A coastguard agency needs an unmanned aeroplane that takes off and lands vertically and watches sea and shore with a camera. Its patrol boats and coastal posts have no runway, and a manned aircraft is too costly for routine searches. Crews of two carry the aircraft in a van, rig it in the open and fly it in light rain and salt air.

The agency buys by open tender for several years. Each requirement must be shown by a test or a calculation, and damaged outer parts must be replaceable one by one from stock. It wants a middle-priced aircraft: losing one must be bearable, but it must search reliably every day.

People work close to it on deck. They must be able to cut all power for lift and propulsion without relying on software. A fault in the main electrical supply must not end a hover. If a landing is aborted, there must be enough left for a second one.

| Need | Target or limit |
|---|---|
| Aircraft a year | 150 |
| Take-off mass | 25 kg at most, the limit of its operating class |
| Payload, camera included | 4 kg |
| Time in the air | 7 h at least |
| Patrol speed | 100 km/h at most |
| Hover in one flight | 4 min at least, from 0 to 40 °C |
| Wingspan | 4 m at most |
| Longest item when packed | 2.1 m |
| Manoeuvre and gust load | 4 g at take-off mass |
| Camera view | all round, from the horizon to straight down |
| Rigging | two people, 20 min |

## Design

**Two kinds of flight, two power plants**

At 25 kg the aircraft weighs 245 N. With a lift-to-drag ratio of 14 it needs 17.5 N of thrust. At 80 km/h and 65% propeller efficiency that is about 600 W at the shaft. Seven hours take 4.2 kWh, or some 21 kg of batteries at 200 Wh/kg, so cruise runs on petrol.

Hover needs 61 N from each of four rotors. At 1.6 N m and 5,000 rpm each takes 840 W at the shaft, or about 1,040 W from a battery. That is 4.2 kW in all, nearly twice what a suitable small engine gives, but only for minutes. I therefore separate the two: a 33 cc two-stroke for cruise and four electric rotors for lift. Tilting rotors would save the idle motors, but put a tilt drive and its bearings into every landing. A tail-sitter needs neither, but lands badly on a moving deck in wind.

**Balancing four rotors round a wing**

Two booms, 1.0 m apart, carry the rotors at 390 mm ahead of the wing root's leading edge and 655 mm behind it. The 559 mm discs clear the wing, and their middle lies at 132 mm, close to the centre of gravity. The engine goes in the nose, where it balances the tail. The tank's middle is some 100 mm behind the centre of gravity, so a full tank moves the balance only about 11 mm.

A pusher engine would free the nose, but would need the tail carried round its propeller. The price of my choice is a gap of about 21 mm between the nose propeller's disc and the front rotors. Boom stiffness has to protect it, and a full-thrust test must prove that.

**A wing that comes apart outside the booms**

The span is 3.5 m and the area 0.91 m². At a lift coefficient of 1.3 the stall is at √(2 × 245 / (1.225 × 0.91 × 1.3)) = 18.4 m/s, or 66 km/h. The wing breaks 560 mm from the centre line, just outside the booms, so an outer panel comes off without touching the lift drives.

Square aluminium tubes telescope: 24 mm in the centre, a 20 mm joiner and 16 mm outside. At 4 g an outer panel lifts 250 N beyond its own weight, 500 mm outside the break. The joiner bears 125 N m / 731 mm³ = 171 MPa. At the end of the root brace the centre spar bears 225 N m / 1,113 mm³ = 202 MPa, and at its lock screw's hole 171 N m / 972 mm³ = 176 MPa. Both are 7075-T6, which yields near 500 MPa.

Laminated carbon would be lighter, but every skin would be laid up and cured. I use 1 mm ASA skins, vacuum-formed and bonded to rigid foam that stops them buckling. They stand sunlight, and one tool serves years of spares. The tool asks for halves that part at the chord plane without undercuts. If the scales confirm the heavier tally below, laminates must replace these skins despite the handwork.

**Lift power stays in the boom**

A central battery would send nearly 50 A to each boom through the wing. Instead each boom holds its own 12-cell, 5.2 Ah pack, two controllers and a contactor. At 47 A, 80% of the pack lasts 4.16 Ah / 47 A = 319 s. A 45 W charger refills it from the engine's generator in cruise.

The boom is a 40 × 50 × 1.5 mm aluminium tube. Full thrust of 102 N, 501 mm from the front bolt, gives 51 N m and about 17 MPa at the bolt holes. Room for the pack and stiffness set its size. Milled blocks fill the tube at the bolts, so that tightening cannot crush it.

Each lift motor is rated at 1.7 N m, with 3.5 N m peak. Hover takes 1.6 and full thrust about 2.7. A Hall sensor lets the controller park the blades along the boom, in line with the airstream.

**Stopping lift and propulsion without software**

A switch on the top hatch, or a relay in the radio, breaks the supply of ignition, injector, pump and fuel valve. It also makes a stop line live that trips both boom contactors. Otherwise each contactor holds itself in from its own pack, so a dead fuselage supply does not cut the rotors' power. It would leave the stop line dead too, so a small battery under the top hatch backs that line, the radio and the autopilot. Radio, autopilot and its sensors take some 14 W, for which 22 V × 0.3 Ah = 6.6 Wh last 28 minutes. Arming plugs, about 180 mm from the nearest disc, isolate the booms for work.

**Fuselage, heat and fuel**

Two 1.5 mm ASA half shells close on laser-cut plywood frames, the main ones tabbed to deck and floor. Around the engine the covers are injection-moulded glass-filled nylon, because they meet petrol and heat. Their louvres open along the mould's pull. Baffles lead air round the cylinder, and a scoop feeds the muffler. The 3.5 litre HDPE tank is rotationally moulded and strapped to the deck, with a drained well round its filler. Most other hollow or doubly curved pieces are sintered in PA12, which needs no tools at 150 a year.

**A tail on one thin fin**

The tailplane sits on the fin, above the propeller's wake. A 16 × 16 × 1 mm tube runs through the fin into a shoe in the hull. A side load of 40 N at 0.28 m, with 4 N m of roll, gives 15.2 N m / 276 mm³ = 55 MPa.

**Moving the surfaces and the camera**

One thin servo drives each aileron, the elevator, the rudder and the throttle through equal 15 mm arms. It gives 0.5 N m continuously and 1 N m peak. At 30 m/s, with a hinge coefficient of 0.3 at full throw, an aileron needs 0.35 N m, the elevator 0.24 and the rudder 0.6. The rudder can hold full throw only briefly.

The turret pans without end on two 17 mm bearings and a slip ring. Taken as a 0.8 kg ball of 53 mm radius, it has 0.0009 kg m² of inertia. The 0.1 N m motor brings it to 120°/s in about 20 ms, without gears or their play. Tilt has a motor of the same rating, and runs from 25° up to 95° down between stops.

**Building and servicing it**

Deck and frames are bonded into a skeleton, and the shells close on it. Tank and electronics enter through the hatches. Engine, turret, centre wing, outer panels and booms follow, with the rotors last. Wing leads run in channels in the foam and meet in blind-mate plugs at each break. A lift pack slides out forward once its front motor head is drawn and unplugged.

**Check against the brief**

The model that follows has no undercarriage, no lower turret, no new place for the chin antenna, no lighter structure, no protection from salt, no interlock for the arming plugs and no software-free stop decoder yet, and must not be released without them.

- **Volume, 150 a year:** the processes suit it, though laminated skins would add handwork. Price is not costed, and has to be before release.
- **Take-off mass, 25 kg:** not shown with full payload and fuel for 7 h: 24.3 kg by the dry budget below, 27 kg by the heavier tally.
- **Payload, 4 kg:** to be tested on the scales, and I expect a miss with full fuel. The dry budget of 18.7 kg, turret included, leaves 3.6 kg beside 2.7 kg of petrol. A tally of the plastic and aluminium pieces points nearer 21.4 kg. That leaves 0.9 kg beside the 0.8 kg turret, and the full payload would then leave only 0.4 kg of fuel. With fuel for 7 h it weighs 21.4 + 3.2 + 2.4 = 27 kg, so at least 2 kg must come off, plus what the legs add. The ASA skins weigh (1.6 m² × 1 mm + 0.7 m² × 1.5 mm) × 1.07 kg/l = 2.8 kg. Laminates of half that weight save 1.4 kg, and the rest is still to be found.
- **Time in the air, 7 h:** to be tested. 2.7 kg at 0.5 kg/kWh gives 5.4 kWh. At 80 km/h and 690 W with the generator that is 7.8 h, with a full tank only. If the heavier tally holds, that rules out the full payload on the same flight.
- **Patrol speed:** met at 80 to 90 km/h, the limit being 100. 75 km/h would be only 13% above the stall, so the autopilot's lower limit is set to 80 km/h, 21% above it.
- **Hover, 4 min:** 319 s warm. At 40 °C thinner air costs 4% more power and leaves 306 s, with the motors' heat to be tested. A cold pack at 80% gives 255 s, a thin margin, to be tested. A take-off, an aborted landing and a second one may take as long, so a cold pack has a reserve only if it is refilled in cruise, about an hour for each minute hovered. After a short flight a second landing isn't shown: its hover must be timed and the pack sized to it. Below 0 °C the cells refuse charge, so the charger first feeds a 40 W heating foil in each pack. To warm 1.2 kg by 10 K takes 12 kJ at 1 kJ/(kg K), or some 6 minutes with about 1 W/K lost to the boom's wall.
- **Span:** met, 3.5 m of 4 m.
- **Longest packed item:** met, the 1.87 m fuselage against 2.1 m.
- **Vertical landing:** missed without an undercarriage. Legs, still to be sized, must keep propeller and turret off the ground, fold out of the camera's view in flight and spring open without power; they cost weight.
- **4 g:** centre spar and joiner meet it by calculation. The whole airframe is to be tested.
- **Camera view:** missed near the horizon. The turret points there, but at the horizon the fuselage hides the day camera's view ahead entirely, and elsewhere in part. The view is clear all round only from about 30° down, and the chin antenna still stands in it ahead. The turret must hang lower and that antenna move, both still to be worked out. Ahead the camera will still look through the turning propeller, and its picture there must be tested.
- **Rigging, 20 min:** to be tested. Each outer panel has one lock screw and each boom two bolts.
- **Rain:** seals and drains are provided; to be tested.
- **Salt air:** missing protection. Spars, brace and hardpoints are bare aluminium with stainless screws, and need anodising and sealed joints, then a salt-spray test.
- **Outer parts from stock:** met for covers, outer panels, booms and tailplane as units. Missed for single skins and the fuselage halves, which are bonded. Would whole panels and fuselages satisfy the buyer?
- **Stop without software:** missed while the rotors turn. The hatch switch itself needs no software, and works with a dead fuselage supply too, since the stop line and the radio then run on their own battery. The master switch cuts that battery off as well, and then only the arming plugs cut the booms. It therefore goes on before the plugs are put in, and off after they are out; an interlock must enforce that. The hatch switch lies 260 mm from the turning rear discs, so people depend on the radio's relay, which still needs a decoder proved free of software.
- **Supply faults in hover:** met for the loss of generator, backup pack or the bus that they share. With a single 5 V supply the autopilot would end the hover when that fails, so the stop line's battery feeds its second input through a converter of its own. The loss of one lift motor, or of a boom's pack, fuse or contactor, still ends the hover. Four spare drives would add 1.8 kg, and each boom would need a second feed. Until then people must clear the deck for hover. Can the buyer's crews work so?

design.py (build123d, millimetres) builds the pieces and their assembly, and ends with product, the parts list, where each made piece names the folder of its shop programs. Its other words: bodies: what moves as one, the first standing still; joins: how the copies of a body hold; joints: a tree, each at 0 in the pose drawn; stops: copies that meet at the end of a range; loops: pins that close a linkage; cables: drawn only; order: each copy with the way it comes from, and how far; show: about six seconds of the product at work; stands: false if it is held, hung or bolted down; yearly: how many are made in a year; spec: the ratings, loads, sizes and flows of such a product; drives: what moves each axis; tools: tool points with their payload; balances: it walks, flies, swims or balances. Part 1 of 7:

FILE: design.py
"""VTOL fixed-wing surveillance drone: petrol engine in the nose, four electric lift rotors on two booms, T-tail, camera turret.

x runs along the span (+x is port), y aft from the wing root's leading edge, z up from the tip of the chin antenna.
"""

import functools
import math

from build123d import *


SIDES = (1, -1)  # port, starboard
UP, DOWN, FORE, AFT, PORT, STARBOARD = (0, 0, 1), (0, 0, -1), (0, -1, 0), (0, 1, 0), (1, 0, 0), (-1, 0, 0)
SUB, KEEP = Mode.SUBTRACT, Mode.INTERSECT
FAR = 2000
BOND = 0.15  # glue line
SEAM = 0.2  # gap between skins that butt
RIM = 0.09  # half of the glue line between two half shells
STRIP_W, STRIP_T, STRIP_L = 20, 1.2, 192  # bonded behind the seams of the half shells
BELLY_STRIP_Y, BACK_STRIP_Y = (477, 801), 802  # middles of the straight ones
CLEAR = {2.5: 2.9, 3: 3.4, 4: 4.5, 5: 5.5, 6: 6.6}  # clearance holes
PITCH = {2.5: 0.45, 3: 0.5, 4: 0.7, 5: 0.8, 6: 1.0}
BUSH_HOLE = 4.1  # for threaded bushes bonded into plywood
STUD = {3: 4, 5: 10}  # studs of the rubber mounts
PILOT = 1.7  # for 2.2 thread-forming screws
DRAFT = 1  # of the moulded pieces

# Fuselage. Rows: y, half width, bottom, top, lower and upper corner radius.
THRUST_Z = 179
SHELL = 1.5
CROWN = 3  # belly and back lean from the seam by the tool's draft
COWL_Y, CREASE_Y, TAIL_Y, END_Y = -178, 373, 1268, 1385
HULL_W = 88
HULL = [(-190, HULL_W, 96, 264, 16, 22), (-76, HULL_W, 79, 263, 16, 20), (-40, HULL_W, 93, 263, 16, 20), (CREASE_Y, HULL_W, 93, 259, 16, 16),
        (700, 65, 123, 243, 14, 14), (1000, 38, 152, 222, 12, 12), (1280, 9, 181, 196, 5, 5)]
FIN_HALF, FIN_TOP = 10, 495
FIN = [(186, 953, 135), (505, 1202, 48)]  # z, leading edge, length of the nose
KEEL = [(990, 160), (1050, 142), (1110, 129), (1180, 120), (1280, 126)]  # y, bottom
TAIL_CONE = [(TAIL_Y + SEAM, FIN_HALF, 125, 197, 8, 2.5), (1330, 6, 137, 197, 5, 2), (END_Y, 1.5, 152, 197, 1, 1)]
WELL_Y, WELL_LIP, WELL_Z, WELL_D = (-76, 60), (104, 96), 118, 112  # turret well: its ends, the side walls' edge there, its roof and hole
BELLY_HALF, BELLY_END = 70, 371  # belly opening
TOP_HALF, TOP_Y = 48, (-130, 648)  # top opening
HATCH_LAP, SEAL_T, HATCH_LIFT = 6, 3, 2  # the top hatch laps over the shell and squeezes its seal to the lift
HATCH_FRONT = 358
FILLER_HALF, FILLER_END, FILLER_WALL, FILLER_RIM, FILLER_SEAT_Z = 24, 371.5, 1.5, 263, 254  # the cup round the tank's neck, and where the top hatch bears beside it
SPILL_Y, SPILL_NIPPLE, SPILL_HOSE = 365, (5, 3, 18), 7  # the cup's drain; nipple: outside, bore, length
INLET_SCOOP_Y, OUTLET_SCOOP_Y = (491, 569), (633, 577)  # on the top hatch: mouth and tail
SCOOP_HALF, SCOOP_H, SCOOP_RAMP, SCOOP_WALL, SCOOP_KERB = 31, 10, 18, 1.2, 3  # the kerb keeps rain out of the openings
FAN, FAN_Y, FAN_Z, FAN_SCREWS, AIR_FILTER = (50, 10), 525, 242, 40, (46, 8)  # 50 mm fan, 4 x M3 at 40
AIR_OUTLET, AIR_OUTLET_Y = (52, 22), 608
DRAIN_D, DRAIN_Y = 3, (146, 228, 310, 350)  # in the belly hatch
STATIC_PORT_YZ, STATIC_PORT_D, STATIC_PORT_HOLE = (443, 129), 8, 4
SADDLE_Y, SADDLE_R = (0, 324), 10  # seat of the wing
HATCH_GAP = 0.4
COWL_SCREW_Y, COWL_SCREW_Z = -172.5, (135, 215)
WELL_SCREW = (-70, 119)  # y, z

# Frames, each with the y of its front face and its thickness, all
FIREWALL, WELL_FRAME, SPAR_FRAME, TANK_FRAME, BAY_FRAME, TAIL_FRAME = (-166, 6), (-82, 4), (100, 6), (CREASE_Y, 6), (649, 4), (900, 4)
FIN_FRAME, FIN_POST, FIN_RIB_Z, FIN_RIB_T = (1165, 4), (1258, 4), (255, 375), 3  # ribs: top faces
FIN_SPAR, FIN_SPAR_SWEEP = (16, 1, 355), 27  # side, wall, length; it follows the fin's thickest line down to the hull's bottom
FIN_TAPE = (12, 0.5, 270)  # width, thickness, length; it lets skin and spar grow unlike
FIN_PLUG, FIN_SPIGOT, CONE_PLUG_Z = 16, 25, (136, 176)  # how far the cap reaches into the fin and into its spar; the tail cone's plug
SHOE_Y, SHOE_WALL, SHOE_LEADS, SHOE_LEAD_D = (1060, 1114), 2, (16.5, 186), 11  # leads: x, z
DECK_Z, DECK_T, FLOOR_Z, FLOOR_T = 240, 6, 142, 4  # top faces
TAB_X, TAB_W, FLOOR_TAB_X = 58, 20, 25
DUCT_X, DUCT_W, DUCT_Z = 75.5, 10, (128, 222)  # cable ways beside the tank
FIREWALL_SLOT = (60, 12, 249)  # width, height, z
FIRE_SHIELD_T, FIREWALL_SEAL = 0.3, (70, 17, 2)
FIREWALL_LEADS = {"generator": (22, 5), "injector": (-10, 4), "throttle": (-16, 2.5), "pump": (-21, 2.5), "ignition": (-26, 3)}  # x, diameter
DECK_SLOT_Y = -58
CLEAT, CLEAT_X = (96, 14, 10), 36
BELLY_SEAT_Z, TOP_SEAT_Z = 102, 236  # where the hatches bear
BELLY_SCREWS_XY = [(s * 60, 82) for s in SIDES] + [(s * CLEAT_X, CREASE_Y - CLEAT[1] / 2) for s in SIDES]
TOP_SCREWS_XY = [(s * CLEAT_X, y) for y in (SPILL_Y, BAY_FRAME[0] - CLEAT[1] / 2) for s in SIDES]
WING_BOLT_X, WING_BOLT_Y = (40, 26), (130, 250)  # front and rear
NUT_BARREL, NUT_FLANGE, NUT_FLANGE_T = 10, 18, 3

# Nose covers, rows as for the hull. Cowl and hood are moulded in halves; the dorsal fairing is formed in halves, like the fuselage.
COVER = 1.8
COWL = [(-395, 54.5, 124.5, 233.5, 51, 51), (-343, 67, 117, 245, 44, 50), (-288, 78, 110, 254, 34, 44), (-233, 85.5, 102, 261, 23, 32), (COWL_Y - SEAM, HULL_W, 94.3, 263.9, 16, 21.8)]
COWL_SLOT = [(22, -349), (24, -339), (31, -323), (36, -306), (36, -280), (32, -262), (32, -170)]  # x, y: edge of the way for cylinder and baffles
COWL_TAB, EXHAUST_HOLE = (10, 3.5), 25  # length in the cowl and thickness
SHIELD_Y, SHIELD_H, SHIELD_T, SHIELD_HOLE = (-342, -250), 56, 0.8, 21  # heat shield beside the muffler
MUFFLER_WINDOW_Y, MUFFLER_WINDOW_H, MUFFLER_WINDOW_R = (-378, -346), 36, 3  # in the starboard cowl
MUFFLER_SCOOP, MUFFLER_GUIDE, MUFFLER_SCOOP_WALL = [(73, -382), (73, -360), (69.5, -341)], (57, 48.5), 1.5  # its roof in plan; x of its guide at both ends
LOUVRE = [(-270, 79, 137, 220, 8, 8), (-201, 92.5, 134, 223, 8, 8), (-193, 92.5, 134, 223, 8, 8), (-191, 85, 134, 223, 8, 8)]
LOUVRE_AT, LOUVRE_SLOT = (-192, 178.5), (6, 90)  # open along the mould's pull
HOOD = [(-364, 21, 225, 266, 6, 15), (-340, 28, 225, 303, 6, 20), (-310, 36, 225, 322, 6, 24), (-270, 42, 225, 330, 6, 24), (-225, 46, 225, 332, 6, 23), (-180, 49, 225, 332, 6, 22), (-135.5, 51, 225, 331, 6, 20)]
BLISTER_AT, BLISTER_R, BLISTER_H = (0, -255, 279), 92, 22
HOOD_HOLES = [(-284, 283, 8), (-270, 309, 4)]  # y, z, diameter: in the blister, and above it
OUTLET_HALF, OUTLET_Y = 28, (-192, -146)  # the hot air leaves by the hood's top
HOOD_FOOT = [(-380, 240), (-340, 245), (-310, 249.5), (-288, 253), (-260, 257), (-233, 260), (-200, 262), (-120, 262)]  # y, z of its lower edge, trimmed from the side
INLET_W, INLET_H, INLET_Z, INLET_R = 40, 38, 278, 8
LIP_WALL, LIP_GAP = 1.2, 10  # the gap keeps the plastic off the fins
BAFFLE_Y, BAFFLE_Z, BAFFLE_T, BAFFLE_R, BAFFLE_CORNER = -346, (227, 297), 1, 2, 12  # from under the lowest fin to the inlet's top
BAFFLE_BEND, BAFFLE_TURNS, BAFFLE_LEGS = 40, (-1, 1, 1), (20, 17, 26, 14)
DUCT_ROOF_L, DUCT_ROOF_SLOPE = 30, 24
HOOD_SCREW, HOOD_SEAT_Z, HOOD_SEAT_D = (39, -205), 270, 9
DORSAL = [(-135, 56, 225, 333, 6, 20), (-50, 58, 225, 339, 6, 16), (132, 58, 225, 334, 6, 16), (152, 57, 225, 322, 6, 16), (160, 53, 225, 300, 6, 16)]
DORSAL_VENT = (-127, 297, 7, 40)  # y, z, width, height
DORSAL_SCREWS_AT = [(0, -124, DECK_Z)] + [(s * 44, 95, 284) for s in SIDES]
COLUMN_D, COLUMN_BORE, COLUMN_FOOT, BOW_W, BOW_T = 10, 7, 4, 12, 2.5

# Antennas: leading and trailing y at the root, the same at the tip, z of the tip, thickness.
CHIN_BLADE, TOP_BLADE, BELLY_BLADE, TAIL_BLADE = (-172, -102, -153, -109, 0, 10), (672, 710, 676, 712, 420, 8), (952, 994, 957, 995, 73, 8), (1200, 1264, 1228, 1260, 76, 8)
DOME_Y, DOME_D = 604, 36
BLADE_FOOT, DOME_FOOT, FOOT_T, FOOT_GAP = (30, 22, (11, 0)), (14, 54, (0, 22)), 2.5, 0.3  # flanges let into the skin: width, length, place of a screw
FOOT_CONNECTOR, FOOT_PAD, FOOT_WEB = (9, 10), (10, 3), (3, 20)  # diameter and length; how far the mount laps aside and lengthwise; its web's thickness and height
SPIGOT, SPIGOT_SCREWS, SPIGOT_SCREW_Z = (6, 24, 20), 12, 135  # the keel is too slim for a flange

# Wing. In its own frame the flat underside lies at z = 0.
WING_Z, DIHEDRAL, INCIDENCE, TE_Y = 244, 3, 1.5, 320
ROOT_X, BREAK_X, KINK_X, TIP_X = 90, 560, 1463, 1692
PLANFORM = [(ROOT_X, 320), (KINK_X, 240), (TIP_X, 118)]  # x, chord
SKIN = 1.0
BACK_SLOPE = 9
WINGLET_R, WINGLET_CANT, WINGLET_L, WINGLET_TIP = 24, 66, 88, (38, 42)  # last: chord at the top, and how far it trails
SPAR_Y, SPAR_Z = WING_BOLT_Y[0], 13.2
# The three spars are drawn telescoping tubes, within 0.05 across the flats, and are gauged in sets: the joiner slides with 0.1 to 0.3 of play
CENTRE_SPAR, JOINER, OUTER_SPAR = (24, 1.9, 62, BREAK_X - SEAM), (20, 1.9, 360, 960), (16, 1.5, 860, 1462)
JOINER_NOSE, JOINER_NOSE_TIP, JOINER_SPIGOT = 10, 15, 8
LOCK_BLOCK, DOWEL_AT, SPAR_RELIEF_D = 16, (62, 13), 5
LOCK_X = JOINER[2] + JOINER_SPIGOT + 1 + LOCK_BLOCK / 2
WEB_Y, WEB_T, WEB_H = 221, 3, 17.45  # rear spar
RIBS = {1: (91.7, 3), 3: (557.8, 4), 4: (562.2, 4), 9: (1459, 3), 10: (1577.6, 3)}  # station: x, thickness
CENTRE_CORE, OUTER_CORE = (94, 487), (572, 1457)  # x limits of the foam between the ribs
CENTRE_DUCT, OUTER_DUCT, CORE_POCKET_Z = ((150, 176), 21), ((150, 165), 18), 14  # cable ways in the cores: y limits and top
CABLE_Y, CABLE_Z, PLUG_D = 157, 14, 12
BRACE_BODY, BRACE_REACH, BRACE_TOP = 60, 160, 270
BRACE_HOLES, BRACE_HOLE_D = (0, 80, 100, 120, 140), 11
REAR_BOLT_SEAT, BOLT_WELL_D = 252, 12.2
TORQUE_ARM_W, TORQUE_ARM_Z, TORQUE_ARM_FOOT, TORQUE_SCREW_Z, TORQUE_THREAD = 12, (243, 268), 16, (248, 263), 12
HINGE_Y, HINGE_R, HINGE_WIRE, HINGE_GAP = 235, 8.8, 2, 5.5  # last: how far ahead of a hinge the fixed skin ends
AILERON_X, AILERON_SPLIT, AILERON_GAP, HORN_X = (847, 1446), 1146, 1.5, (1028, 1232)
HINGE_RIB_T, LUG_T, GUIDE_LUG_X = 6, 5, (660, 755)
WIRE_RUNS, WIRE_GRIPPED, FUNNEL_D = HINGE_WIRE + 0.03, HINGE_WIRE - 0.02, (7, 4.5)  # reamed holes for the hinge wires; the cones that lead to them in a surface, and in a rib or lug
HINGE_BUSH, ELEVATOR_BUSH = (WIRE_RUNS, 3.5, 3), (4.03, 5.5, 4)  # bore, outside, length
PITOT_AT, PITOT_D, PITOT_PORTS_Z = (1574, 172), 4, (9, 6)
RIB_WINDOW, RIB_WINDOW_AT = (30, 10, 4.5), (190, 12)
AIRSPEED_L, AIRSPEED_PORTS_Y, AIRSPEED_POCKET = 20, (183, 189), (612, 208)  # the sensor sits in the window of the port panel's root rib; pocket: to x and y
LIGHT_AT, LIGHT_W, LIGHT_R = (838, 190), 35, 3  # flush in the underside
WING_BLISTER_AT, WING_BLISTER = (425, 243), (60, 14, 3)  # length, width, height
WING_VENT_AT, WING_VENT = (602, 265), (60, 5)
STRAKE_AT, STRAKE = (128, 125), (2, 86, 4)  # width, length, height

# Servo bay. Its frame lies on the skin under the servo's shaft, z inward, y toward the hinge.
SHAFT_Z, ARM, LINK, PIN_D, HORN_T = 7, 15, 60, 2, 2
HORN_HOLE, FORK_HALF, LINK_ROD_D = PIN_D + 0.03, 3, 2.5
SERVO_X, SERVO_Y, SERVO_T = (-41, -5.5), (-7.5, 22.5), 10  # thin wing servo, 35.5 x 30 x 10
SERVO_LUGS, LUG_H = [(-20, -11), (-20, 26)], 1.5
BAY_CENTRE, BAY_COVER, BAY_R = (-18, 8), (72, 60), 5
BAY_SCREWS_XY = [(BAY_CENTRE[0] + a * 31, BAY_CENTRE[1] + b * 24) for a in SIDES for b in SIDES]
BAY_COVER_Z, BAY_FRAME_T, BAY_BOSS_H, PIN_WAY = (-0.5, 1.1), 2, 5.5, 2.8
BUMP_HALF, BUMP_Y, BUMP_H, BUMP_WALL = 6, (-21, 16), 13.5, 1.5
SURFACE_WALL, END_RIB = 0.9, 6

# Tail. The tailplane's own frame lies in its middle plane.
TAIL_Z, TAIL_HALF = 507, 8
TAIL_ROOT_X, TAIL_TIP_X, TAIL_SPAN = 14, 300, 372
TAIL_LE, TAIL_NOSE = [(TAIL_ROOT_X, 1195), (TAIL_TIP_X, 1255), (TAIL_SPAN, 1280)], 32
ELEVATOR_Y, ELEVATOR_ROD, ELEVATOR_ROD_L, ELEVATOR_HORN_X = 1335, 4, 616, -80
CROSS_PIN, CROSS_PIN_HOLE, CROSS_PIN_X = (1.5, 12), 1.55, 17.5  # keys each half of the elevator to its rod
TAIL_WEB_Y, TAIL_WEB_T, TAIL_RIB_X, TAIL_KEEL_T = 1320, 2, 150, 4
TAIL_STRIP_X, TAIL_STRIP_W = (21, 290), 9
TAIL_SCREW_Y, TAIL_CABLE_Y = (1222, 1248), 1235
RUDDER_Y, RUDDER_Z, RUDDER_HORN_Z = 1275, (198.5, 494), 290
RUDDER_WIRE_Z = (187, TAIL_Z - TAIL_HALF + 4)  # pliers grip its top end

# Booms. Their frame is the wing's, moved out to BOOM_X.
BOOM_X, BOOM_W, BOOM_H, BOOM_R, BOOM_TOP = 498, 40, 50, 5, -5
BOOM_WALL = 1.5
BOOM_BOTTOM = BOOM_TOP - BOOM_H
ROTOR_Y, ROTOR_D = (-390, 655), 559  # 22 inch
HEAD_D, HEAD_TOP, HEAD_NECK, PROW, PROW_R = 76, (9, 4), 45, 10, 20
PROW_KNEE_Z, PROW_RAKE = -12, 15  # below its knee a front head's prow falls back in a facet; above, it runs along the mould's pull
HEAD_WALL, HEAD_SPIGOT, HEAD_SPIGOT_TOP, HEAD_SCREW_Y, HEAD_DRAIN = 2.2, 46, -9.2, (56, 82), 4
HEAD_HORNS, HEAD_NOTCH_Z = (10, 14.5), -30  # x limits of the two horns that bear on the tube's roof
HEAD_VENT_D, HEAD_VENT_DEPTH, HEAD_VENT_Z, HEAD_VENT_PITCH = 14, 4.5, -44, 26  # three, so many degrees apart
BOOM_Y = (ROTOR_Y[0] + HEAD_NECK, ROTOR_Y[1] - HEAD_NECK)
BOOM_BOLT_Y, BOOM_PLUG_Y = (111, 208), 170
SLEEVE_D, SLEEVE_L, SLEEVE_SINK, SLEEVE_PROUD = 9, 6, 2, 1.5  # it stands less proud of the boom than its seat is deep
CLAMP, CLAMP_STEM, CLAMP_FLANGE, CLAMP_R = (36, 16, BOOM_H - 2 * BOOM_WALL - 0.1), 10, 3.2, 3.2  # gauged to the tube's bore
BOOM_KEY, BOOM_KEY_AT, BOOM_KEY_HOLE = (3, 16), (10, 66), 5  # stands on the outboard side, so that a boom fits its own wing only
BOOM_WINDOWS_Y, BOOM_WINDOW_H, BOOM_WINDOW_R = [(120, 204), (220, 426)], 32, 4  # in the starboard wall
BOOM_HATCH_T, NUT_BAR, NUT_BAR_Y, NUT_BAR_SCREWS = 1.5, (6, 10, 28), (112, 212, 434), 18  # the screws' tips stay inside the bars
HARDPOINT_Y, HARDPOINT_T, HARDPOINT_THREAD = (76, WEB_Y - 0.1), 20, 13
SADDLE_FAIRING_Y = (-35, 290)
MOTOR_Z, MOTOR_D, MOTOR_PCD = (-28, 11), 62, 30  # 4 x M4 on a 30 circle
SEAT_D, SEAT_T, SEAT_PCD, SEAT_SCREW_Z, SEAT_WELL_D = 66, 3, 52, -34, 7.2
HUB_T, HUB_D, HUB_SCREWS, HUB_PILOT, HUB_WASHER_T = 9, 30, 20, 6, 2  # 2 x M3 at 20
ROTOR_BLADE = [(11, 18, 6, 4), (50, 35, 5, 19), (95, 46, 4, 18), (160, 41, 3, 13), (225, 29, 2, 10), (262, 17, 1.4, 9), (ROTOR_D / 2, 6, 0.8, 8)]  # radius, chord, thickness, angle
PACK, PACK_CAP_T, PACK_ROOM = (33, 388, 41), 3, 1.6  # room to swell across
PACK_END_L, PACK_END_H = 15, 36  # over the cells' tabs the pack slopes down to this height
FRONT_LEAD_D = 3.6  # AWG 10 in thin PTFE; a front motor's three leads lie between pack and roof
HALL_LEAD_D, HALL_X = 1.5, 12.5  # three screened cores from a lift motor's parking sensor to its controller, beside the phase leads
HALL_WAY = [(9.5, 22, 4), (9.5, 34, 4), (7.5, 42, 0), (7.5, 54, 0), (HALL_X, 62, 0)]  # its corners through the head's bulkhead, from the middle of the motor's base
PACK_TRAY, PACK_BED = (1, 24, 3.3), (25, 0.5)  # wall, height, chamfer; width and thickness
PACK_EYE, PACK_EYE_X = (16, 9, 3), -8.7  # outside, inside, thickness
PAD_T, PAD_SQUEEZED = 6, 4  # foam at the packs' ends
ESC, ESC_Y, ESC_SCREWS, ESC_PAD = (31, 72, 17), (266, 384), 50, 0.5
CHARGER, CHARGER_Y, CHARGER_SCREWS = (26, 58, 12), ESC_Y[1], 44  # under the tube's roof, over the rear controller
ARMING, ARMING_AT, ARMING_SCREWS = (16, 76, 29), (7, 160), 60
ARMING_D, ARMING_YZ, PULL_RING = 14, (182, -36), (30, 20, 4)  # ring: outside, inside, thickness
PACK_PLUG, PACK_PLUG_XZ, PACK_PLUG_NOSE = (10, 24), (10.4, -36), (8, 20, 8)  # width and height; nose: width, height, length
MOTOR_PLUG, MOTOR_PLUG_YZ, PHASE_X = (18, 11.5, 8), (49.35, -15), (-5.5, 0, 5.5)  # each half; where it sits behind a front head's bulkhead

# Engine. Its frame lies on the thrust line
PLATE_T, CARRIER_T, SUPPORT_D, SUPPORT_L, SPACER_D, SPACER_L, MOUNT_D, MOUNT_L = 3, 4, 12, 42, 10, 25, 20, 15
PLATE_Y = FIREWALL[0] - FIRE_SHIELD_T - PLATE_T  # front faces
ARCH_Y = PLATE_Y - SUPPORT_L - PLATE_T
CARRIER_Y = ARCH_Y - MOUNT_L - CARRIER_T
ENGINE_Y = CARRIER_Y - SPACER_L
MOUNT_BOLTS_XZ = [(s * 62, z) for z in (44, -50) for s in SIDES]
SUPPORTS_XZ, CROWN_XZ = [(44, 24), (-44, 24), (0, -52)], (0, 58)
ENGINE_BOLTS_XZ = [(a * 22, b * 22) for a in SIDES for b in SIDES]
CYLINDER_Y, CYLINDER_D, CYLINDER_TOP, PLUG_X, PLUG_TOP = -297, 56, 100, 13, 130
NOSE_D, NOSE_Y, CRANK_D = 26, -378, 12
GENERATOR_Y, GENERATOR_D = (-376, -360), 64
THROTTLE_Y, THROTTLE_X, BRACKET_SCREWS_XZ = -246, 35, [(48, -16), (66, -16)]
IGNITION, IGNITION_XZ, IGNITION_SCREWS = (22, 34, 26), (-60, -6), 44
HOSE_BUSH, LEAD_BUSH, AXLE_BUSH = (12, 7, 6), (4, 2.4, 3), (5, 3.6, 12.7)  # hole, bore, length
PUMP_XZ, PUMP_D, PUMP_L, PUMP_SCREWS = (32, -48), 24, 48, 17  # across the crankcase from the muffler
VALVE, VALVE_XY, VALVE_COIL, VALVE_PORTS, VALVE_SCREWS = (18, 30, 16), (66, -2), 22, (46, 11), 20  # behind the firewall; ports: length over both, and height
MUFFLER_XZ, MUFFLER_D, MUFFLER_Y, EXHAUST_Z, EXHAUST_SCREWS = (-46, -2), 34, (-324, -264), 36, 28
TAIL_PIPE_L = 26
HUB_Y, PROP_PILOT, PROP_PCD, PROP_HUB_D, PROP_HUB_T, PROP_WASHER_T = -399, 10, 29, 42, 20, 4  # pilot 10, 4 x M4 on a 29 circle
BACKPLATE_T, BACKPLATE_STEP = 3, 6
SPINNER_R, SPINNER_L, SPINNER_TIP_R, SPINNER_MID, SPINNER_T = 53, 78, 10, (42, 44), 1  # SPINNER_MID: radius, length
SPINNER_NOTCH, SPINNER_HOLE = (32, 29), (7, 64)  # width and depth; diameter and place
SPINNER_WASHER = (20, 5.3, 1)
PROP_ANGLE = -35
PROP_BLADE = [(16, 20, 13, 30), (50, 24, 8, 38), (85, 34, 6, 30), (125, 33, 4.5, 22), (170, 25, 3, 16), (202, 14, 1.8, 14), (216, 5, 1, 13)]  # 17 x 12 inch

TANK_W, TANK_Y, TANK_Z, TANK_R, TANK_WALL = 136, (112, 354), (103, 228), 16, 3  # 3.5 litres
NECK_Y, NECK_D, NECK_TOP, NECK_THREAD = 341, 24, 268, (20, 1.5, 13)  # thread: size, pitch, depth
NECK_BUSH = (28, NECK_D - 0.6, 4)  # hole, bore, length
OUTLET_XZ, OUTLET_D = (42, 138), 8
CAP_D, CAP_H, CAP_STEM, CLUNK, CLUNK_AT = 30, 14, 10, (8, 12), (0, 324, 111)
HATCH_RIB_Y, STRAP_Y, STRAP_W, STRAP_T = (150, 232, 314), (190, 290), 20, 1.2
TANK_PAD = (100, STRAP_W, 8)  # the straps squeeze it by a quarter
EAR_T = 2  # lugs of the bought boxes
DECK_BOX, DECK_BOX_X, DECK_BOX_Y, DECK_BOX_SCREWS = (38, 44, 24), 27, -98, 53
BACKUP, BACKUP_Y, BRIDGE_X, BRIDGE_T = (68, 34, 36), -28, 43, 2.5
GNSS, GNSS_SCREWS = (34, 34, 12), 44
DAMPER_D, DAMPER_L = 12, 10
TRAY_W, TRAY_Y, TRAY_T = 90, (388, 634), 3
TRAY_Z = FLOOR_Z + DAMPER_L + TRAY_T
TRAY_DAMPERS_XY = [(s * 36, y) for y in (394, 628) for s in SIDES]
BOARD, BOARD_R, BOARD_Y, BOARD_HOLES, BOARD_LIFT = (92, 88, 1.6), 3, 444, (80, 76), 6
BOARD_Z = TRAY_Z + BOARD_LIFT
TRAY_BOX, TRAY_BOX_Y, TRAY_BOX_SCREWS = (68, 40), (511, 555, 599), 78  # autopilot, video computer, radio
TRAY_BOX_H = (20, 26, 18)
SWITCH_Y, SWITCH_Z, SWITCH_PANEL = 400, 262, 4.8
IGNITION_SWITCH, MASTER_SWITCH = (-20, 6, (13, 12, 12)), (20, 12, (16, 28, 18))  # x, thread, body
STOP_BATTERY, STOP_BATTERY_Y, STOP_BATTERY_TOP = (44, 36, 18), 442, 254  # hangs under the top hatch, behind the switches
# Sockets on the power board: x and y from its middle
SOCKETS = {"generator": (37, -27), "backup": (37, -15), "engine": (40, 2), "port wing": (40, 21), "switch": (-27, -38), "turret": (-40, -13), "starboard wing": (-40, 21),
           "tail": (-40, 2), "stop battery": (0, -38), "autopilot": (0, 37), "video": (-24, 37), "radio": (25, 37)}

# Turret. Its frames lie at the middle of the ball; the cameras look along -y.
BALL_AT, BALL_R, BALL_HALF, BALL_WALL, BALL_SPLIT = (0, 30, 83), 53, 30, 2, 20
PAN, TILT, TILT_RANGE = 50, 30, (-25, 95)  # below the horizon
STOP_R, STOP_D, STOP_H = 33, 5, 4  # lug on the ball and two posts in the motor cheek
WINDOWS = [(0, 17, 34), (-14.5, -15, 24), (14.5, -15, 24)]  # x, z, diameter: day camera, range finder, thermal camera
WINDOW_Y, WINDOW_T = -37, 2
CHEEK_X, YOKE_Z, CHEEK_SCREW = 31, (54.5, 69), (18, 61)
CHEEK_DOWEL, CHEEK_DOWEL_Y = (3, 10), 30
BALL_SIDE, AXLE_SPIGOT, AXLE_PCD, AXLE_BORE = 2.5, 18, 23, 5
TILT_BEARING, TILT_BEARING_X = (8, 10.6, 16, 5), -34.2  # 688: bore, inner ring, outside, width
TILT_MOTOR_D, TILT_MOTOR_X, TILT_ROTOR_PCD, TILT_STATOR_PCD = 35, 45, 12, 19
MOTOR_PILOT, TILT_FLOAT = (38, TILT_MOTOR_D + 0.1, 0.8), 0.5  # rims that centre the motor; end room of the bearing
CAMERA_PLATE_Y, CAMERA_PLATE_T, CAMERA_POSTS_XZ, CAMERA_SCREWS = 14, 2, [(20.5, 24), (-20.5, 24), (0, -34)], 13
CAMERAS = [(34, (1, 33), 38), (20, (-26, -3), 36), (20, (-26, -3), 30)]  # width, bottom and top, length
GYRO, GYRO_Z, GYRO_SCREWS, GYRO_LEAD_XZ = (10, 4, 12), -13, 20, (0, 8)  # on the camera plate's back
CAP_SCREW_Z = 44
PAN_BEARING, PAN_BEARING_Z = (17, 19.9, 26, 5), (75, 84)  # 6803
PAN_FLANGE_D, PAN_FLANGE_T, PAN_FLANGE_PCD, PAN_BORE = 36, 4, 29, 8
PAN_MOTOR_Z, PAN_MOTOR_D, PAN_GAP_D = (91, 99), 44, 27.5
PAN_NUT_Z, ENCODER_Z, ENCODER_SEAT = (99.5, 103.5), 106.5, 14
HOUSING_D, HOUSING_FLANGE, HOUSING_TOP, HOUSING_PCD, HOUSING_THREAD = 48, 58, 114, 51, 7
TURRET_PLATE_D, TURRET_PLATE_T, TURRET_DAMPER, RAIL = 108, 3, 33, (12, 6)
TURRET_TOP = HOUSING_TOP + TURRET_PLATE_T
RAIL_Z = BALL_AT[2] + TURRET_TOP + DAMPER_L
SLIP_RING_D, SLIP_RING_SCREWS, TURRET_LEADS_XY = 12.5, 19, [(-20, 0), (16, 0)]
CONTROLLER, CONTROLLER_Y, CONTROLLER_SCREWS = (32, 18, 9), -40, 41


# ---------------------------------------------------------------- Features and frames

def tan(degrees):
    return math.tan(math.radians(degrees))


def both(half):
    return (-half, half)


def around(middle, size):
    return (middle - size / 2, middle + size / 2)


def circle_of(pcd, count, start=0):
    return [(pcd / 2 * math.cos(a), pcd / 2 * math.sin(a)) for a in (math.radians(start + 360 * k / count) for k in range(count))]


def row_at(rows, place):
    """The row between the given ones, or beyond their ends, at that place."""
    a, b = next(((a, b) for a, b in zip(rows, rows[1:]) if place <= b[0]), rows[-2:])
    return tuple(u + (v - u) * (place - a[0]) / (b[0] - a[0]) for u, v in zip(a, b))


def seat(point, way):
    """A frame at the point whose z looks that way."""
    return Plane(point, z_dir=way).location


def across(y):
    """The plane across the aircraft at y; its sketch has x and z, and it looks forward."""
    return Plane.XZ.offset(-y)


def block(x, y, z, mode=Mode.ADD):
    """A block between limits on each axis, in the part being built."""
    with Locations((sum(x) / 2, sum(y) / 2, sum(z) / 2)):
        Box(abs(x[1] - x[0]), abs(y[1] - y[0]), abs(z[1] - z[0]), mode=mode)


def boss(d, length, way, *starts, mode=Mode.ADD):
    """A round boss from each start, in the part being built."""
    with Locations(*(seat(start, way) for start in starts)):
        Cylinder(d / 2, length, align=(Align.CENTER, Align.CENTER, Align.MIN), mode=mode)


def drafted_boss(d, height, *feet, mode=Mode.ADD):
    """An upright boss with the mould's draft on each foot, in the part being built."""
    with Locations(*feet):
        Cone(d / 2, d / 2 - height * tan(DRAFT), height, align=(Align.CENTER, Align.CENTER, Align.MIN), mode=mode)


def bore(d, depth, way, *starts):
    boss(d, depth, way, *starts, mode=SUB)


def funnels(d, way, *starts):
    """Cones that lead a hinge wire that way into its hole, in the part being built."""
    with Locations(*(seat(start, way) for start in starts)):
        Cone(d / 2, HINGE_WIRE / 2 - 0.1, (d - HINGE_WIRE) / 2 + 0.1, align=(Align.CENTER, Align.CENTER, Align.MIN), mode=SUB)


def holes(d, *centres):
    """Round holes in the sketch being built."""
    with Locations(*centres):
        Circle(d / 2, mode=SUB)


def windows(width, height, radius, *centres, mode=SUB):
    """Rectangles with round or sharp corners in the sketch being built."""
    with Locations(*centres):
        RectangleRounded(width, height, radius, mode=mode) if radius else Rectangle(width, height, mode=mode)


def strut(a, b, width):
    """A bar with round ends between two points of the sketch being built."""
    SlotCenterPoint(((a[0] + b[0]) / 2, (a[1] + b[1]) / 2), b, width)


def turned(profile):
    """A body of revolution about z from (radius, z) corners."""
    with BuildPart() as piece:
        with BuildSketch(Plane.XZ):
            Polygon(*profile, align=None)
        revolve(axis=Axis.Z)
    return piece.part


def ring(outside, inside, z0, z1):
    return turned([(inside / 2, z0), (outside / 2, z0), (outside / 2, z1), (inside / 2, z1)])


def tube_profile(outside, inside, length):
    """Corners of a tube with chamfered ends."""
    r = outside / 2
    return [(inside / 2, 0), (r - 0.5, 0), (r, 0.5), (r, length - 0.5), (r - 0.5, length), (inside / 2, length)]


def mirrored(part):
    with BuildPart() as piece:
        add(part.mirror(Plane.YZ))
    return piece.part


ENGINE = Pos(0, 0, THRUST_Z)
PROPELLER = ENGINE * Pos(0, HUB_Y, 0) * Rot(0, PROP_ANGLE, 0) * Rot(90, 0, 0)  # z looks forward, the blades lie along y
WINGS = [Pos(0, 0, WING_Z) * Rot(0, -side * DIHEDRAL, 0) for side in SIDES]
CHORD_PLANE = Pos(0, TE_Y, SKIN) * Rot(-INCIDENCE, 0, 0) * Pos(0, -TE_Y, 0)  # where the skins part
TAIL = Pos(0, 0, TAIL_Z)
FLIP = Rot(0, 180, 0)
TURRET = Pos(BALL_AT)
PANNED = TURRET * Rot(0, 0, PAN)
TILTED = PANNED * Rot(TILT, 0, 0)


def on_wings(x, y=0, z=0):
    return [wing * Pos(side * x, y, z) for side, wing in zip(SIDES, WINGS)]


def servo_bay(hinge, depth):
    """The servo's frame for a hinge frame (z away from the horn) that lies so deep under the skin."""
    return hinge * Pos(0, -math.sqrt(LINK**2 - (depth - SHAFT_Z) ** 2), -depth)


BOOMS = on_wings(BOOM_X)
HEADS = [boom * Pos(0, y, 0) * Rot(0, 0, turn) for y, turn in zip(ROTOR_Y, (0, 180)) for boom in BOOMS]  # front port and starboard, then rear; +y looks along the tube
HINGES = [wing * Pos(side * x, HINGE_Y, HINGE_R) for side, wing in zip(SIDES, WINGS) for x in HORN_X]
HINGES += [TAIL * Pos(ELEVATOR_HORN_X, ELEVATOR_Y, 0) * FLIP, Pos(0, RUDDER_Y, RUDDER_HORN_Z) * Rot(0, 90, 0)]
HINGE_DEPTHS = [HINGE_R] * 4 + [TAIL_HALF, FIN_HALF - SHELL + SKIN]
BAYS = [servo_bay(hinge, depth) for hinge, depth in zip(HINGES, HINGE_DEPTHS)]
THROTTLE_SHAFT = ENGINE * Pos(THROTTLE_X, THROTTLE_Y, 0) * Rot(0, 0, 180)
SERVOS = BAYS + [servo_bay(THROTTLE_SHAFT, SHAFT_Z)]
LINKS = [servo * Pos(0, 0, SHAFT_Z - ARM) * Rot(math.degrees(math.asin((depth - SHAFT_Z) / LINK)), 0, 0) for servo, depth in zip(SERVOS, HINGE_DEPTHS + [SHAFT_Z])]


# ---------------------------------------------------------------- Standard parts

@functools.cache
def make_cap_screw(d, length):
    head, key = {2.5: (4.5, 2), 3: (5.5, 2.5), 4: (7, 3), 5: (8.5, 4), 6: (10, 5)}[d]
    with BuildPart() as screw:
        add(turned([(0, -length), (0.38 * d, -length), (d / 2, 0.12 * d - length), (d / 2, 0), (head / 2, 0), (head / 2, 0.9 * d), (0.45 * head, d), (0, d)]))
        with BuildSketch(Plane.XY.offset(d)):
            RegularPolygon(key / 2, 6, major_radius=False)
        extrude(amount=-0.55 * d, mode=SUB)
    return screw.part


@functools.cache
def make_button_screw(d, length):
    head, height, key = 1.9 * d, 0.55 * d, {3: 2, 4: 2.5, 5: 3}[d]
    with BuildPart() as screw:
        with BuildSketch(Plane.XZ):
            with BuildLine():
                Polyline((0.39 * d, height), (0, height), (0, -length), (0.38 * d, -length), (d / 2, 0.12 * d - length), (d / 2, 0), (head / 2, 0), (head / 2, 0.15 * height))
                RadiusArc((head / 2, 0.15 * height), (0.39 * d, height), -1.2 * d)
            make_face()
        revolve(axis=Axis.Z)
        with BuildSketch(Plane.XY.offset(height)):
            RegularPolygon(key / 2, 6, major_radius=False)
        extrude(amount=-0.6 * height, mode=SUB)
    return screw.part


@functools.cache
def make_tapping_screw(length):
    with BuildPart() as screw:
        add(turned([(0, -length), (0.2, -length), (1.1, 1.76 - length), (1.1, 0), (2.1, 0), (2.1, 1.06), (1.4, 1.83), (0, 1.83)]))
        with BuildSketch(Plane.XY.offset(1.83)):
            Rectangle(2.2, 0.5)
            Rectangle(0.5, 2.2)
        extrude(amount=-1, mode=SUB)
    return screw.part


def make_nut(d, flats, height):
    with BuildPart() as nut:
        with BuildSketch():
            RegularPolygon(flats / 2, 6, major_radius=False)
            holes(d, (0, 0))
        extrude(amount=height)
    return nut.part


def make_lock_nut():
    """M5 with a nylon insert."""
    with BuildPart() as nut:
        add(make_nut(5, 8, 4.7))
        add(turned([(2.5, 4.7), (3.75, 4.7), (3.2, 6.2), (2.5, 6.2)]))
    return nut.part


def make_standoff():
    with BuildPart() as standoff:
        add(make_nut(3, 5.5, BOARD_LIFT))
        boss(3, STUD[3] + 1, DOWN, (0, 0, 1))
    return standoff.part


@functools.cache
def make_insert(d, length):
    return ring(d + 1, d, -length, 0)


@functools.cache
def make_pin(d, length):
    return turned([(0, 0), (0.4 * d, 0), (d / 2, 0.1 * d), (d / 2, length - 0.1 * d), (0.4 * d, length), (0, length)])


def make_inner_ring(bearing):
    return ring(bearing[1], bearing[0], 0, bearing[3])


def make_outer_ring(bearing):
    return ring(bearing[2], bearing[1] + 0.2, 0, bearing[3])


@functools.cache
def make_rubber_mount(d, length, thread):
    """A rubber bobbin on z = 0 with a stud below and a tapped hole above."""
    with BuildPart() as mount:
        add(turned([(0, -STUD[thread]), (thread / 2, -STUD[thread]), (thread / 2, 0), (d / 2, 0), (d / 2, 2), (0.42 * d, length / 2), (d / 2, length - 2), (d / 2, length), (0, length)]))
        bore(thread, 0.7 * length, DOWN, (0, 0, length))
    return mount.part


def make_bush(hole, inside, length):
    """Rubber sleeve that lines a hole below z = 0, with its flange above."""
    r = hole / 2 + 0.1
    return turned([(inside / 2, -length), (r - 0.3, -length), (r, 0.3 - length), (r, 0), (r + 0.7, 0), (r + 0.7, 0.8), (inside / 2, 0.8)])


def make_plain_bush(bush):
    return ring(bush[1], bush[0], 0, bush[2])


def make_socket():
    """Keyed blind-mate socket; it meets its plug at z = 0. Its contacts float, and follow the plug's nose 0.6 to every side."""
    with BuildPart() as socket:
        boss(PLUG_D, 12, UP, (0, 0, 0))
        with BuildSketch():
            Circle(4.6)
            windows(10, 4, 0, (0, 5.6))
        extrude(amount=8, mode=SUB)
        add(turned([(0, 0), (5.3, 0), (4.5, 0.8), (0, 0.8)]), mode=SUB)
    return socket.part


def make_plug():
    with BuildPart() as plug:
        add(turned([(0, -10), (PLUG_D / 2, -10), (PLUG_D / 2, 0), (4, 0), (4, 6), (3, 7), (0, 7)]))
        block(both(5), (3, 5), (0, 8), SUB)
    return plug.part


def make_box(size, screws, lengthwise=False):
    """A bought electronics box on z = 0, with cooling grooves and two lugs."""
    width, length, height = size
    lugs = [(0, s * screws / 2) if lengthwise else (s * screws / 2, 0) for s in SIDES]
    with BuildPart() as box:
        with BuildSketch():
            RectangleRounded(width, length, 3)
        extrude(amount=height)
        with BuildSketch():
            strut(*lugs, 8)
            holes(CLEAR[3], *lugs)
        extrude(amount=EAR_T)
        with BuildSketch(Plane.XY.offset(height)):
            with GridLocations(4, 1, 5, 1):
                Rectangle(1.5, length / 3)
        extrude(amount=-1.5, mode=SUB)
    return box.part


# ---------------------------------------------------------------- Fuselage

def hull_section(row, inset=0.0):
    _, half, bottom, top, r_bottom, r_top = row
    half, bottom, top = half - inset, bottom + inset, top - inset
    rise = half * tan(CROWN)
    with BuildSketch() as section:
        Polygon((0, bottom), (half, bottom + rise), (half, top - rise), (0, top), (-half, top - rise), (-half, bottom + rise), align=None)
        for z, radius in ((bottom + rise, r_bottom), (top - rise, r_top)):
            fillet([v for v in section.vertices() if abs(abs(v.X) - half) < 1e-4 and abs(v.Y - z) < 1e-4], max(radius - inset, 0.5))
    return section.sketch


def lofted(rows, inset=0.0, ruled=True):
    with BuildPart() as body:
        loft([across(row[0]) * hull_section(row, inset) for row in rows], ruled=ruled)
    return body.part


def fin_section(z, end, inset=0.0):
    _, lead, nose = row_at(FIN, z)
    half, tip, blunt = FIN_HALF - inset, lead + 1.3 * inset, 0.8 * FIN_HALF - 1.4 * inset
    with BuildSketch() as section:
        with BuildLine():
            for s in SIDES:
                Bezier((0, tip), (s * blunt, tip), (s * half, lead + 0.4 * nose), (s * half, lead + nose))
            Polyline((half, lead + nose), (half, end), (-half, end), (-half, lead + nose))
        make_face()
    return section.sketch


@functools.cache
def hull(inset=0.0):
    return lofted(HULL, inset)

@functools.cache
def fuselage(inset=0.0):
    """Hull, fin and keel as one body, a little longer than the trimmed shell."""
    with BuildPart() as body:
        add(hull(inset))
        loft([Plane.XY.offset(z) * fin_section(z, HULL[-1][0], inset) for z, *_ in FIN], ruled=True)
        add(lofted([(y, FIN_HALF, bottom, 194, 8, 3) for y, bottom in KEEL], inset))
    return body.part


def belly_z(y):
    return min(row_at(HULL, y)[2], row_at(KEEL, y)[1] if y > KEEL[0][0] else FAR)


def back_z(y):
    return row_at(HULL, y)[3]


def root_y(blade):
    return (blade[0] + blade[1]) / 2


def foot_seat(surface, y):
    """Just off the skin's centre line at y; its z looks out of the fuselage."""
    out = math.copysign(1, surface(y) - THRUST_Z)
    return Plane((0, y, surface(y) + out * FOOT_GAP), x_dir=PORT, z_dir=(0, out * (surface(y) - surface(y + 1)), out)).location


def foot_screws(foot):
    return [(s * foot[2][0], s * foot[2][1]) for s in SIDES]


# What is screwed on from outside: its skin, its y and its flange.
FOOTED = {"Chin antenna": (belly_z, root_y(CHIN_BLADE), BLADE_FOOT), "Top antenna": (back_z, root_y(TOP_BLADE), BLADE_FOOT),
          "Belly antenna": (belly_z, root_y(BELLY_BLADE), BLADE_FOOT), "Height sensor": (belly_z, DOME_Y, DOME_FOOT)}
FOOT_SEATS = {name: foot_seat(surface, y) for name, (surface, y, _) in FOOTED.items()}
SPIGOT_Y = root_y(TAIL_BLADE)
SPIGOT_SCREWS_YZ = [(y, SPIGOT_SCREW_Z) for y in around(SPIGOT_Y, SPIGOT_SCREWS)]
# Notches in the seam: y limits, half width, and the z of the wall that they cut.
SEAM_NOTCHES = [(around(y, foot[1] + 1), foot[0] / 2 + 0.3, surface(y)) for surface, y, foot in FOOTED.values()]
SEAM_NOTCHES += [(around(SPIGOT_Y, SPIGOT[1] + 0.4), SPIGOT[0] / 2 + 0.2, belly_z(SPIGOT_Y))]
SIDE_SCREWS_YZ = [(COWL_SCREW_Y, z) for z in COWL_SCREW_Z] + [WELL_SCREW]


def side_cuts():
    """The wing's seat and the turret well, seen from the side."""
    with BuildSketch() as cuts:
        Polygon((WELL_Y[0], 60), (WELL_Y[1], 60), (WELL_Y[1], WELL_LIP[1]), (WELL_Y[0], WELL_LIP[0]), align=None)
        fillet(cuts.vertices(), SADDLE_R)  # the cutter's radius
        windows(SADDLE_Y[1] - SADDLE_Y[0] + 2 * HATCH_GAP, 60, SADDLE_R, (sum(SADDLE_Y) / 2, DECK_Z + 30), mode=Mode.ADD)
    return cuts.sketch


def static_port_seat(side):
    y, z = STATIC_PORT_YZ
    half = row_at(HULL, y)[1]
    return seat((side * half, y, z), (side, half - row_at(HULL, y + 1)[1], 0))


def bay_opening():
    """The hole in a skin for a servo cover, in the servo's frame."""
    with BuildSketch() as opening:
        windows(BAY_COVER[0] + 0.6, BAY_COVER[1] + 0.6, BAY_R, BAY_CENTRE, mode=Mode.ADD)
    return opening.sketch


@functools.cache
def make_port_shell():
    with BuildPart() as shell:
        add(fuselage())
        add(fuselage(SHELL), mode=SUB)
        block((RIM, FAR), (COWL_Y, TAIL_Y), (0, FIN_TOP), KEEP)
        extrude(Plane.YZ * side_cuts(), amount=2 * HULL_W, dir=PORT, mode=SUB)
        block(both(BELLY_HALF), (WELL_Y[0], BELLY_END), (0, WELL_Z), SUB)
        block(both(TOP_HALF), TOP_Y, (DECK_Z - 10, FAR), SUB)
        for y, half, z in SEAM_NOTCHES:
            block(both(half), y, around(z, 12), SUB)
        bore(CLEAR[3], 10, STARBOARD, *[(HULL_W + 1, y, z) for y, z in SIDE_SCREWS_YZ])
        with Locations(static_port_seat(1)):
            Cylinder(STATIC_PORT_HOLE / 2, 4 * SHELL, mode=SUB)
    return shell.part


def make_starboard_shell():
    with BuildPart() as shell:
        add(mirrored(make_port_shell()))
        extrude(BAYS[-1] * bay_opening(), amount=3, both=True, mode=SUB)
        bore(CLEAR[3], 2 * SHELL, PORT, *[(-FIN_HALF, y, z) for y, z in SPIGOT_SCREWS_YZ])
    return shell.part


def make_static_port():
    """Its flange is bonded on the shell, which lies at z = 0."""
    stem, glue = STATIC_PORT_HOLE / 2 - 0.08, BOND / 2
    return turned([(0.5, -8), (stem, -8), (stem, glue), (STATIC_PORT_D / 2, glue), (STATIC_PORT_D / 2 - 0.5, 0.6), (0.5, 0.6)])


def curved_strip(body, y, z):
    """Lies across the seam inside both halves of the body, between the limits."""
    with BuildPart() as strip:
        block(both(STRIP_W / 2), y, z)
        add(body(SHELL + BOND), mode=KEEP)
        add(body(SHELL + BOND + STRIP_T), mode=SUB)
    return strip.part


STRIP_RISE = STRIP_W / 2 * tan(CROWN)
STRIP_SECTION = [(0, 0), (STRIP_W / 2, STRIP_RISE), (STRIP_W / 2, STRIP_RISE + STRIP_T), (0, STRIP_T), (-STRIP_W / 2, STRIP_RISE + STRIP_T), (-STRIP_W / 2, STRIP_RISE)]


def make_seam_strip():
    """A flat vee of the shells' own plastic, for the straight seams."""
    with BuildPart() as strip:
        with BuildSketch(Plane.XZ):
            Polygon(*STRIP_SECTION, align=None)
        extrude(amount=STRIP_L / 2, both=True)
    return strip.part


def strip_seat(surface, y, inward):
    return Plane((0, y, surface(y) + inward * (SHELL + BOND)), x_dir=PORT, z_dir=(0, inward * (surface(y) - surface(y + 1)), inward)).location


def make_keel_seam_strip():
    """With the socket in which two screws hold the tail antenna."""
    with BuildPart() as socket:
        block(both(FIN_HALF), around(SPIGOT_Y, SPIGOT[1] + 4), (0, SPIGOT_SCREW_Z + 5))
        add(fuselage(SHELL + BOND), mode=KEEP)
    with BuildPart() as strip:
        add(curved_strip(fuselage, (KEEL[1][0], FIN_POST[0] - 5), (0, KEEL[1][1] + 8)))
        add(socket.part)
        block((-SPIGOT[0] / 2, SPIGOT[0] / 2 + 0.4), around(SPIGOT_Y, SPIGOT[1] + 0.4), (0, THRUST_Z), SUB)
        bore(CLEAR[3], FIN_HALF, STARBOARD, *[(0, y, z) for y, z in SPIGOT_SCREWS_YZ])
    return strip.part


def make_fin_seam_strip():
    heights = (back_z(FIN[0][1]) + 22, FIN_TOP - 18)
    leads = [(row_at(FIN, z)[1], z) for z in heights]
    with BuildPart() as strip:
        with BuildSketch(Plane.YZ):
            Polygon(*leads, *[(y + STRIP_W, z) for y, z in leads[::-1]], align=None)
        extrude(amount=FIN_HALF, both=True)
        add(fuselage(SHELL + BOND), mode=KEEP)
        add(fuselage(SHELL + BOND + STRIP_T), mode=SUB)
    return strip.part


def frame_section(frame, gap=BOND):
    """What fits inside the shell over the frame's whole thickness."""
    a, b = row_at(HULL, frame[0]), row_at(HULL, sum(frame))
    return hull_section((frame[0], min(a[1], b[1]), max(a[2], b[2]), min(a[3], b[3]), max(a[4], b[4]), max(a[5], b[5])), SHELL + gap)


def tab_slots(x, top, thickness):
    windows(TAB_W + 0.2, thickness + 2 * BOND, 0, *[(s * x, top - thickness / 2) for s in SIDES])


def cable_ducts():
    windows(DUCT_W, DUCT_Z[1] - DUCT_Z[0], DUCT_W / 2 - 1, *[(s * DUCT_X, sum(DUCT_Z) / 2) for s in SIDES])


def firewall_section():
    with BuildSketch() as section:
        add(frame_section(FIREWALL))
        windows(*FIREWALL_SLOT[:2], 5, (0, FIREWALL_SLOT[2]))
        holes(NUT_BARREL + 0.1, *[(x, THRUST_Z + z) for x, z in MOUNT_BOLTS_XZ + SUPPORTS_XZ])
        holes(HOSE_BUSH[0] + 0.5, (PUMP_XZ[0], THRUST_Z + PUMP_XZ[1]))
        holes(4, *[(x, THRUST_Z + z) for x, z in MOUNT_TAPS_XZ])  # clear the tips of the screws in the engine mount
    return section.sketch


def make_firewall():
    with BuildPart() as wall:
        with BuildSketch(across(sum(FIREWALL))):
            add(firewall_section())
            tab_slots(TAB_X, DECK_Z, DECK_T)
        extrude(amount=FIREWALL[1])
    return wall.part


def make_fire_shield():
    """Faces the firewall toward the engine; the mount plate clamps it."""
    with BuildPart() as shield:
        with BuildSketch(across(FIREWALL[0])):
            add(firewall_section())
        extrude(amount=FIRE_SHIELD_T)
    return shield.part


def make_firewall_seal():
    """Shuts the firewall's slot round the leads, which are threaded through before they get their plugs."""
    width, height, thickness = FIREWALL_SEAL
    with BuildPart() as seal:
        with BuildSketch(across(sum(FIREWALL) + thickness)):
            windows(width, height, 4, (0, FIREWALL_SLOT[2]), mode=Mode.ADD)
            for x, d in FIREWALL_LEADS.values():
                holes(d, (x, FIREWALL_SLOT[2]))
        extrude(amount=thickness)
    return seal.part


def frame_under_deck(frame):
    with BuildPart() as piece:
        with BuildSketch(across(sum(frame))):
            add(frame_section(frame))
            windows(FAR, 100, 0, (0, DECK_Z - DECK_T + 50))
            windows(TAB_W, 2 * DECK_T, 0, *[(s * TAB_X, DECK_Z - DECK_T) for s in SIDES], mode=Mode.ADD)
            windows(120, 78, 10, (0, 161))
            windows(RAIL[0] + 0.2, RAIL[1] + 0.2, 0, *[(s * TURRET_DAMPER, RAIL_Z + RAIL[1] / 2) for s in SIDES])
            cable_ducts()
        extrude(amount=frame[1])
    return piece.part


def make_well_frame():
    return frame_under_deck(WELL_FRAME)


def make_spar_frame():
    return frame_under_deck(SPAR_FRAME)


def make_tank_frame():
    """A wall between the tank and the avionics, open only at the cable ways."""
    with BuildPart() as piece:
        with BuildSketch(across(sum(TANK_FRAME))):
            add(frame_section(TANK_FRAME))
            tab_slots(TAB_X, DECK_Z, DECK_T)
            tab_slots(FLOOR_TAB_X, FLOOR_Z, FLOOR_T)
            cable_ducts()
        extrude(amount=TANK_FRAME[1])
    return piece.part


def make_bay_frame():
    with BuildPart() as piece:
        with BuildSketch(across(sum(BAY_FRAME))):
            add(frame_section(BAY_FRAME))
            tab_slots(FLOOR_TAB_X, FLOOR_Z, FLOOR_T)
            windows(104, 68, 12, (0, 186))
        extrude(amount=BAY_FRAME[1])
    return piece.part


def make_tail_frame():
    with BuildPart() as piece:
        with BuildSketch(across(sum(TAIL_FRAME))):
            add(frame_section(TAIL_FRAME))
            windows(64, 56, 10, (0, 186))
        extrude(amount=TAIL_FRAME[1])
    return piece.part


FIN_INSIDE = 2 * (FIN_HALF - SHELL - BOND)
FIN_SPAR_TOP = Pos(0, TAIL_CABLE_Y, FIN_TOP - FIN_PLUG - BOND) * Rot(-FIN_SPAR_SWEEP, 0, 0)  # its z runs up the spar


def make_fin_post():
    """Stands on the tail cone's plug."""
    foot = CONE_PLUG_Z[1] + BOND
    with BuildPart() as post:
        with BuildSketch(across(sum(FIN_POST))):
            windows(FIN_INSIDE, FIN_TOP - foot, 0, (0, (FIN_TOP + foot) / 2), mode=Mode.ADD)
        extrude(amount=FIN_POST[1])
    return post.part


def make_fin_spar():
    """Carries the tailplane from the fin cap into the shoe, and is taped to both skins: 55 MPa with 40 N at the cap and 4 N m of roll."""
    side, wall, length = FIN_SPAR
    with BuildPart() as spar:
        with BuildSketch(Plane.XY.offset(-length)):
            RectangleRounded(side, side, wall)
            Rectangle(side - 2 * wall, side - 2 * wall, mode=SUB)
        extrude(amount=length + side)
        split(bisect_by=Plane.XY.rotated((FIN_SPAR_SWEEP, 0, 0)), keep=Keep.BOTTOM)
    return spar.part


def make_spar_tape():
    """On the spar's port face."""
    width, thickness, length = FIN_TAPE
    with BuildPart() as tape:
        block((FIN_SPAR[0] / 2, FIN_SPAR[0] / 2 + thickness), both(width / 2), (-length - width, -width))
    return tape.part


def along_fin_spar(side, limits, mode):
    """A square bar on the spar's axis, in the part being built."""
    with Locations(FIN_SPAR_TOP):
        block(both(side / 2), both(side / 2), limits, mode)


def make_fin_shoe():
    """Two bulkheads with the spar's socket between them; its skin is bonded to the hull all round."""
    socket, leads = FIN_SPAR[0] + 2 * BOND, [(s * SHOE_LEADS[0], SHOE_Y[0], SHOE_LEADS[1]) for s in SIDES]
    with BuildPart() as shoe:
        block(both(HULL_W), SHOE_Y, (0, FIN_TOP))
        add(hull(SHELL + BOND), mode=KEEP)
        with BuildPart(mode=SUB):
            block(both(HULL_W), (SHOE_Y[0] + SHOE_WALL, SHOE_Y[1] - SHOE_WALL), (0, FIN_TOP))
            add(hull(SHELL + BOND + STRIP_T), mode=KEEP)
            along_fin_spar(socket + 2 * SHOE_WALL, (-FAR, 0), SUB)
        along_fin_spar(socket, (-FAR, 0), SUB)
        bore(SHOE_LEAD_D, SHOE_Y[1] - SHOE_Y[0], AFT, *leads)
    return shoe.part


def make_fin_frame():
    """Ties keel, hull and fin together under the lower rib."""
    foot, top = KEEL[1][1] + 9, FIN_RIB_Z[0] - FIN_RIB_T
    with BuildPart() as piece:
        with BuildSketch(across(sum(FIN_FRAME))):
            add(frame_section(FIN_FRAME))
            windows(FIN_INSIDE, top - foot, 0, (0, (top + foot) / 2), mode=Mode.ADD)
            holes(15, (0, SHOE_LEADS[1]))
        extrude(amount=FIN_FRAME[1])
    return piece.part


def fin_rib(z):
    """From the spar's back to the post."""
    top = FIN_SPAR_TOP.position
    front, rear = top.Y - (top.Z - z) * tan(FIN_SPAR_SWEEP) + (FIN_SPAR[0] / 2 + BOND) / math.cos(math.radians(FIN_SPAR_SWEEP)), FIN_POST[0]
    slot = (max(front, sum(FIN_FRAME)) + 6, rear - 12)
    with BuildPart() as piece:
        with BuildSketch(Plane.XY.offset(z - FIN_RIB_T)):
            windows(FIN_INSIDE, rear - front, 0, (0, (front + rear) / 2), mode=Mode.ADD)
            windows(9, slot[1] - slot[0], 4, (0, sum(slot) / 2))
        extrude(amount=FIN_RIB_T)
    return piece.part


def make_lower_fin_rib():
    return fin_rib(FIN_RIB_Z[0])


def make_upper_fin_rib():
    return fin_rib(FIN_RIB_Z[1])


TURRET_DAMPERS_XY = [(a * TURRET_DAMPER, b * TURRET_DAMPER) for a in SIDES for b in SIDES]
WING_BOLTS_XY = [(s * x, y) for x, y in zip(WING_BOLT_X, WING_BOLT_Y) for s in SIDES]
DECK_BOX_SCREWS_XY = [(a * DECK_BOX_X, DECK_BOX_Y + b * DECK_BOX_SCREWS / 2) for a in SIDES for b in SIDES]
BRIDGE_SCREWS_XY = [(s * BRIDGE_X, BACKUP_Y) for s in SIDES]
DECK_INSERTS_XY = DECK_BOX_SCREWS_XY + BRIDGE_SCREWS_XY + [DORSAL_SCREWS_AT[0][:2]]
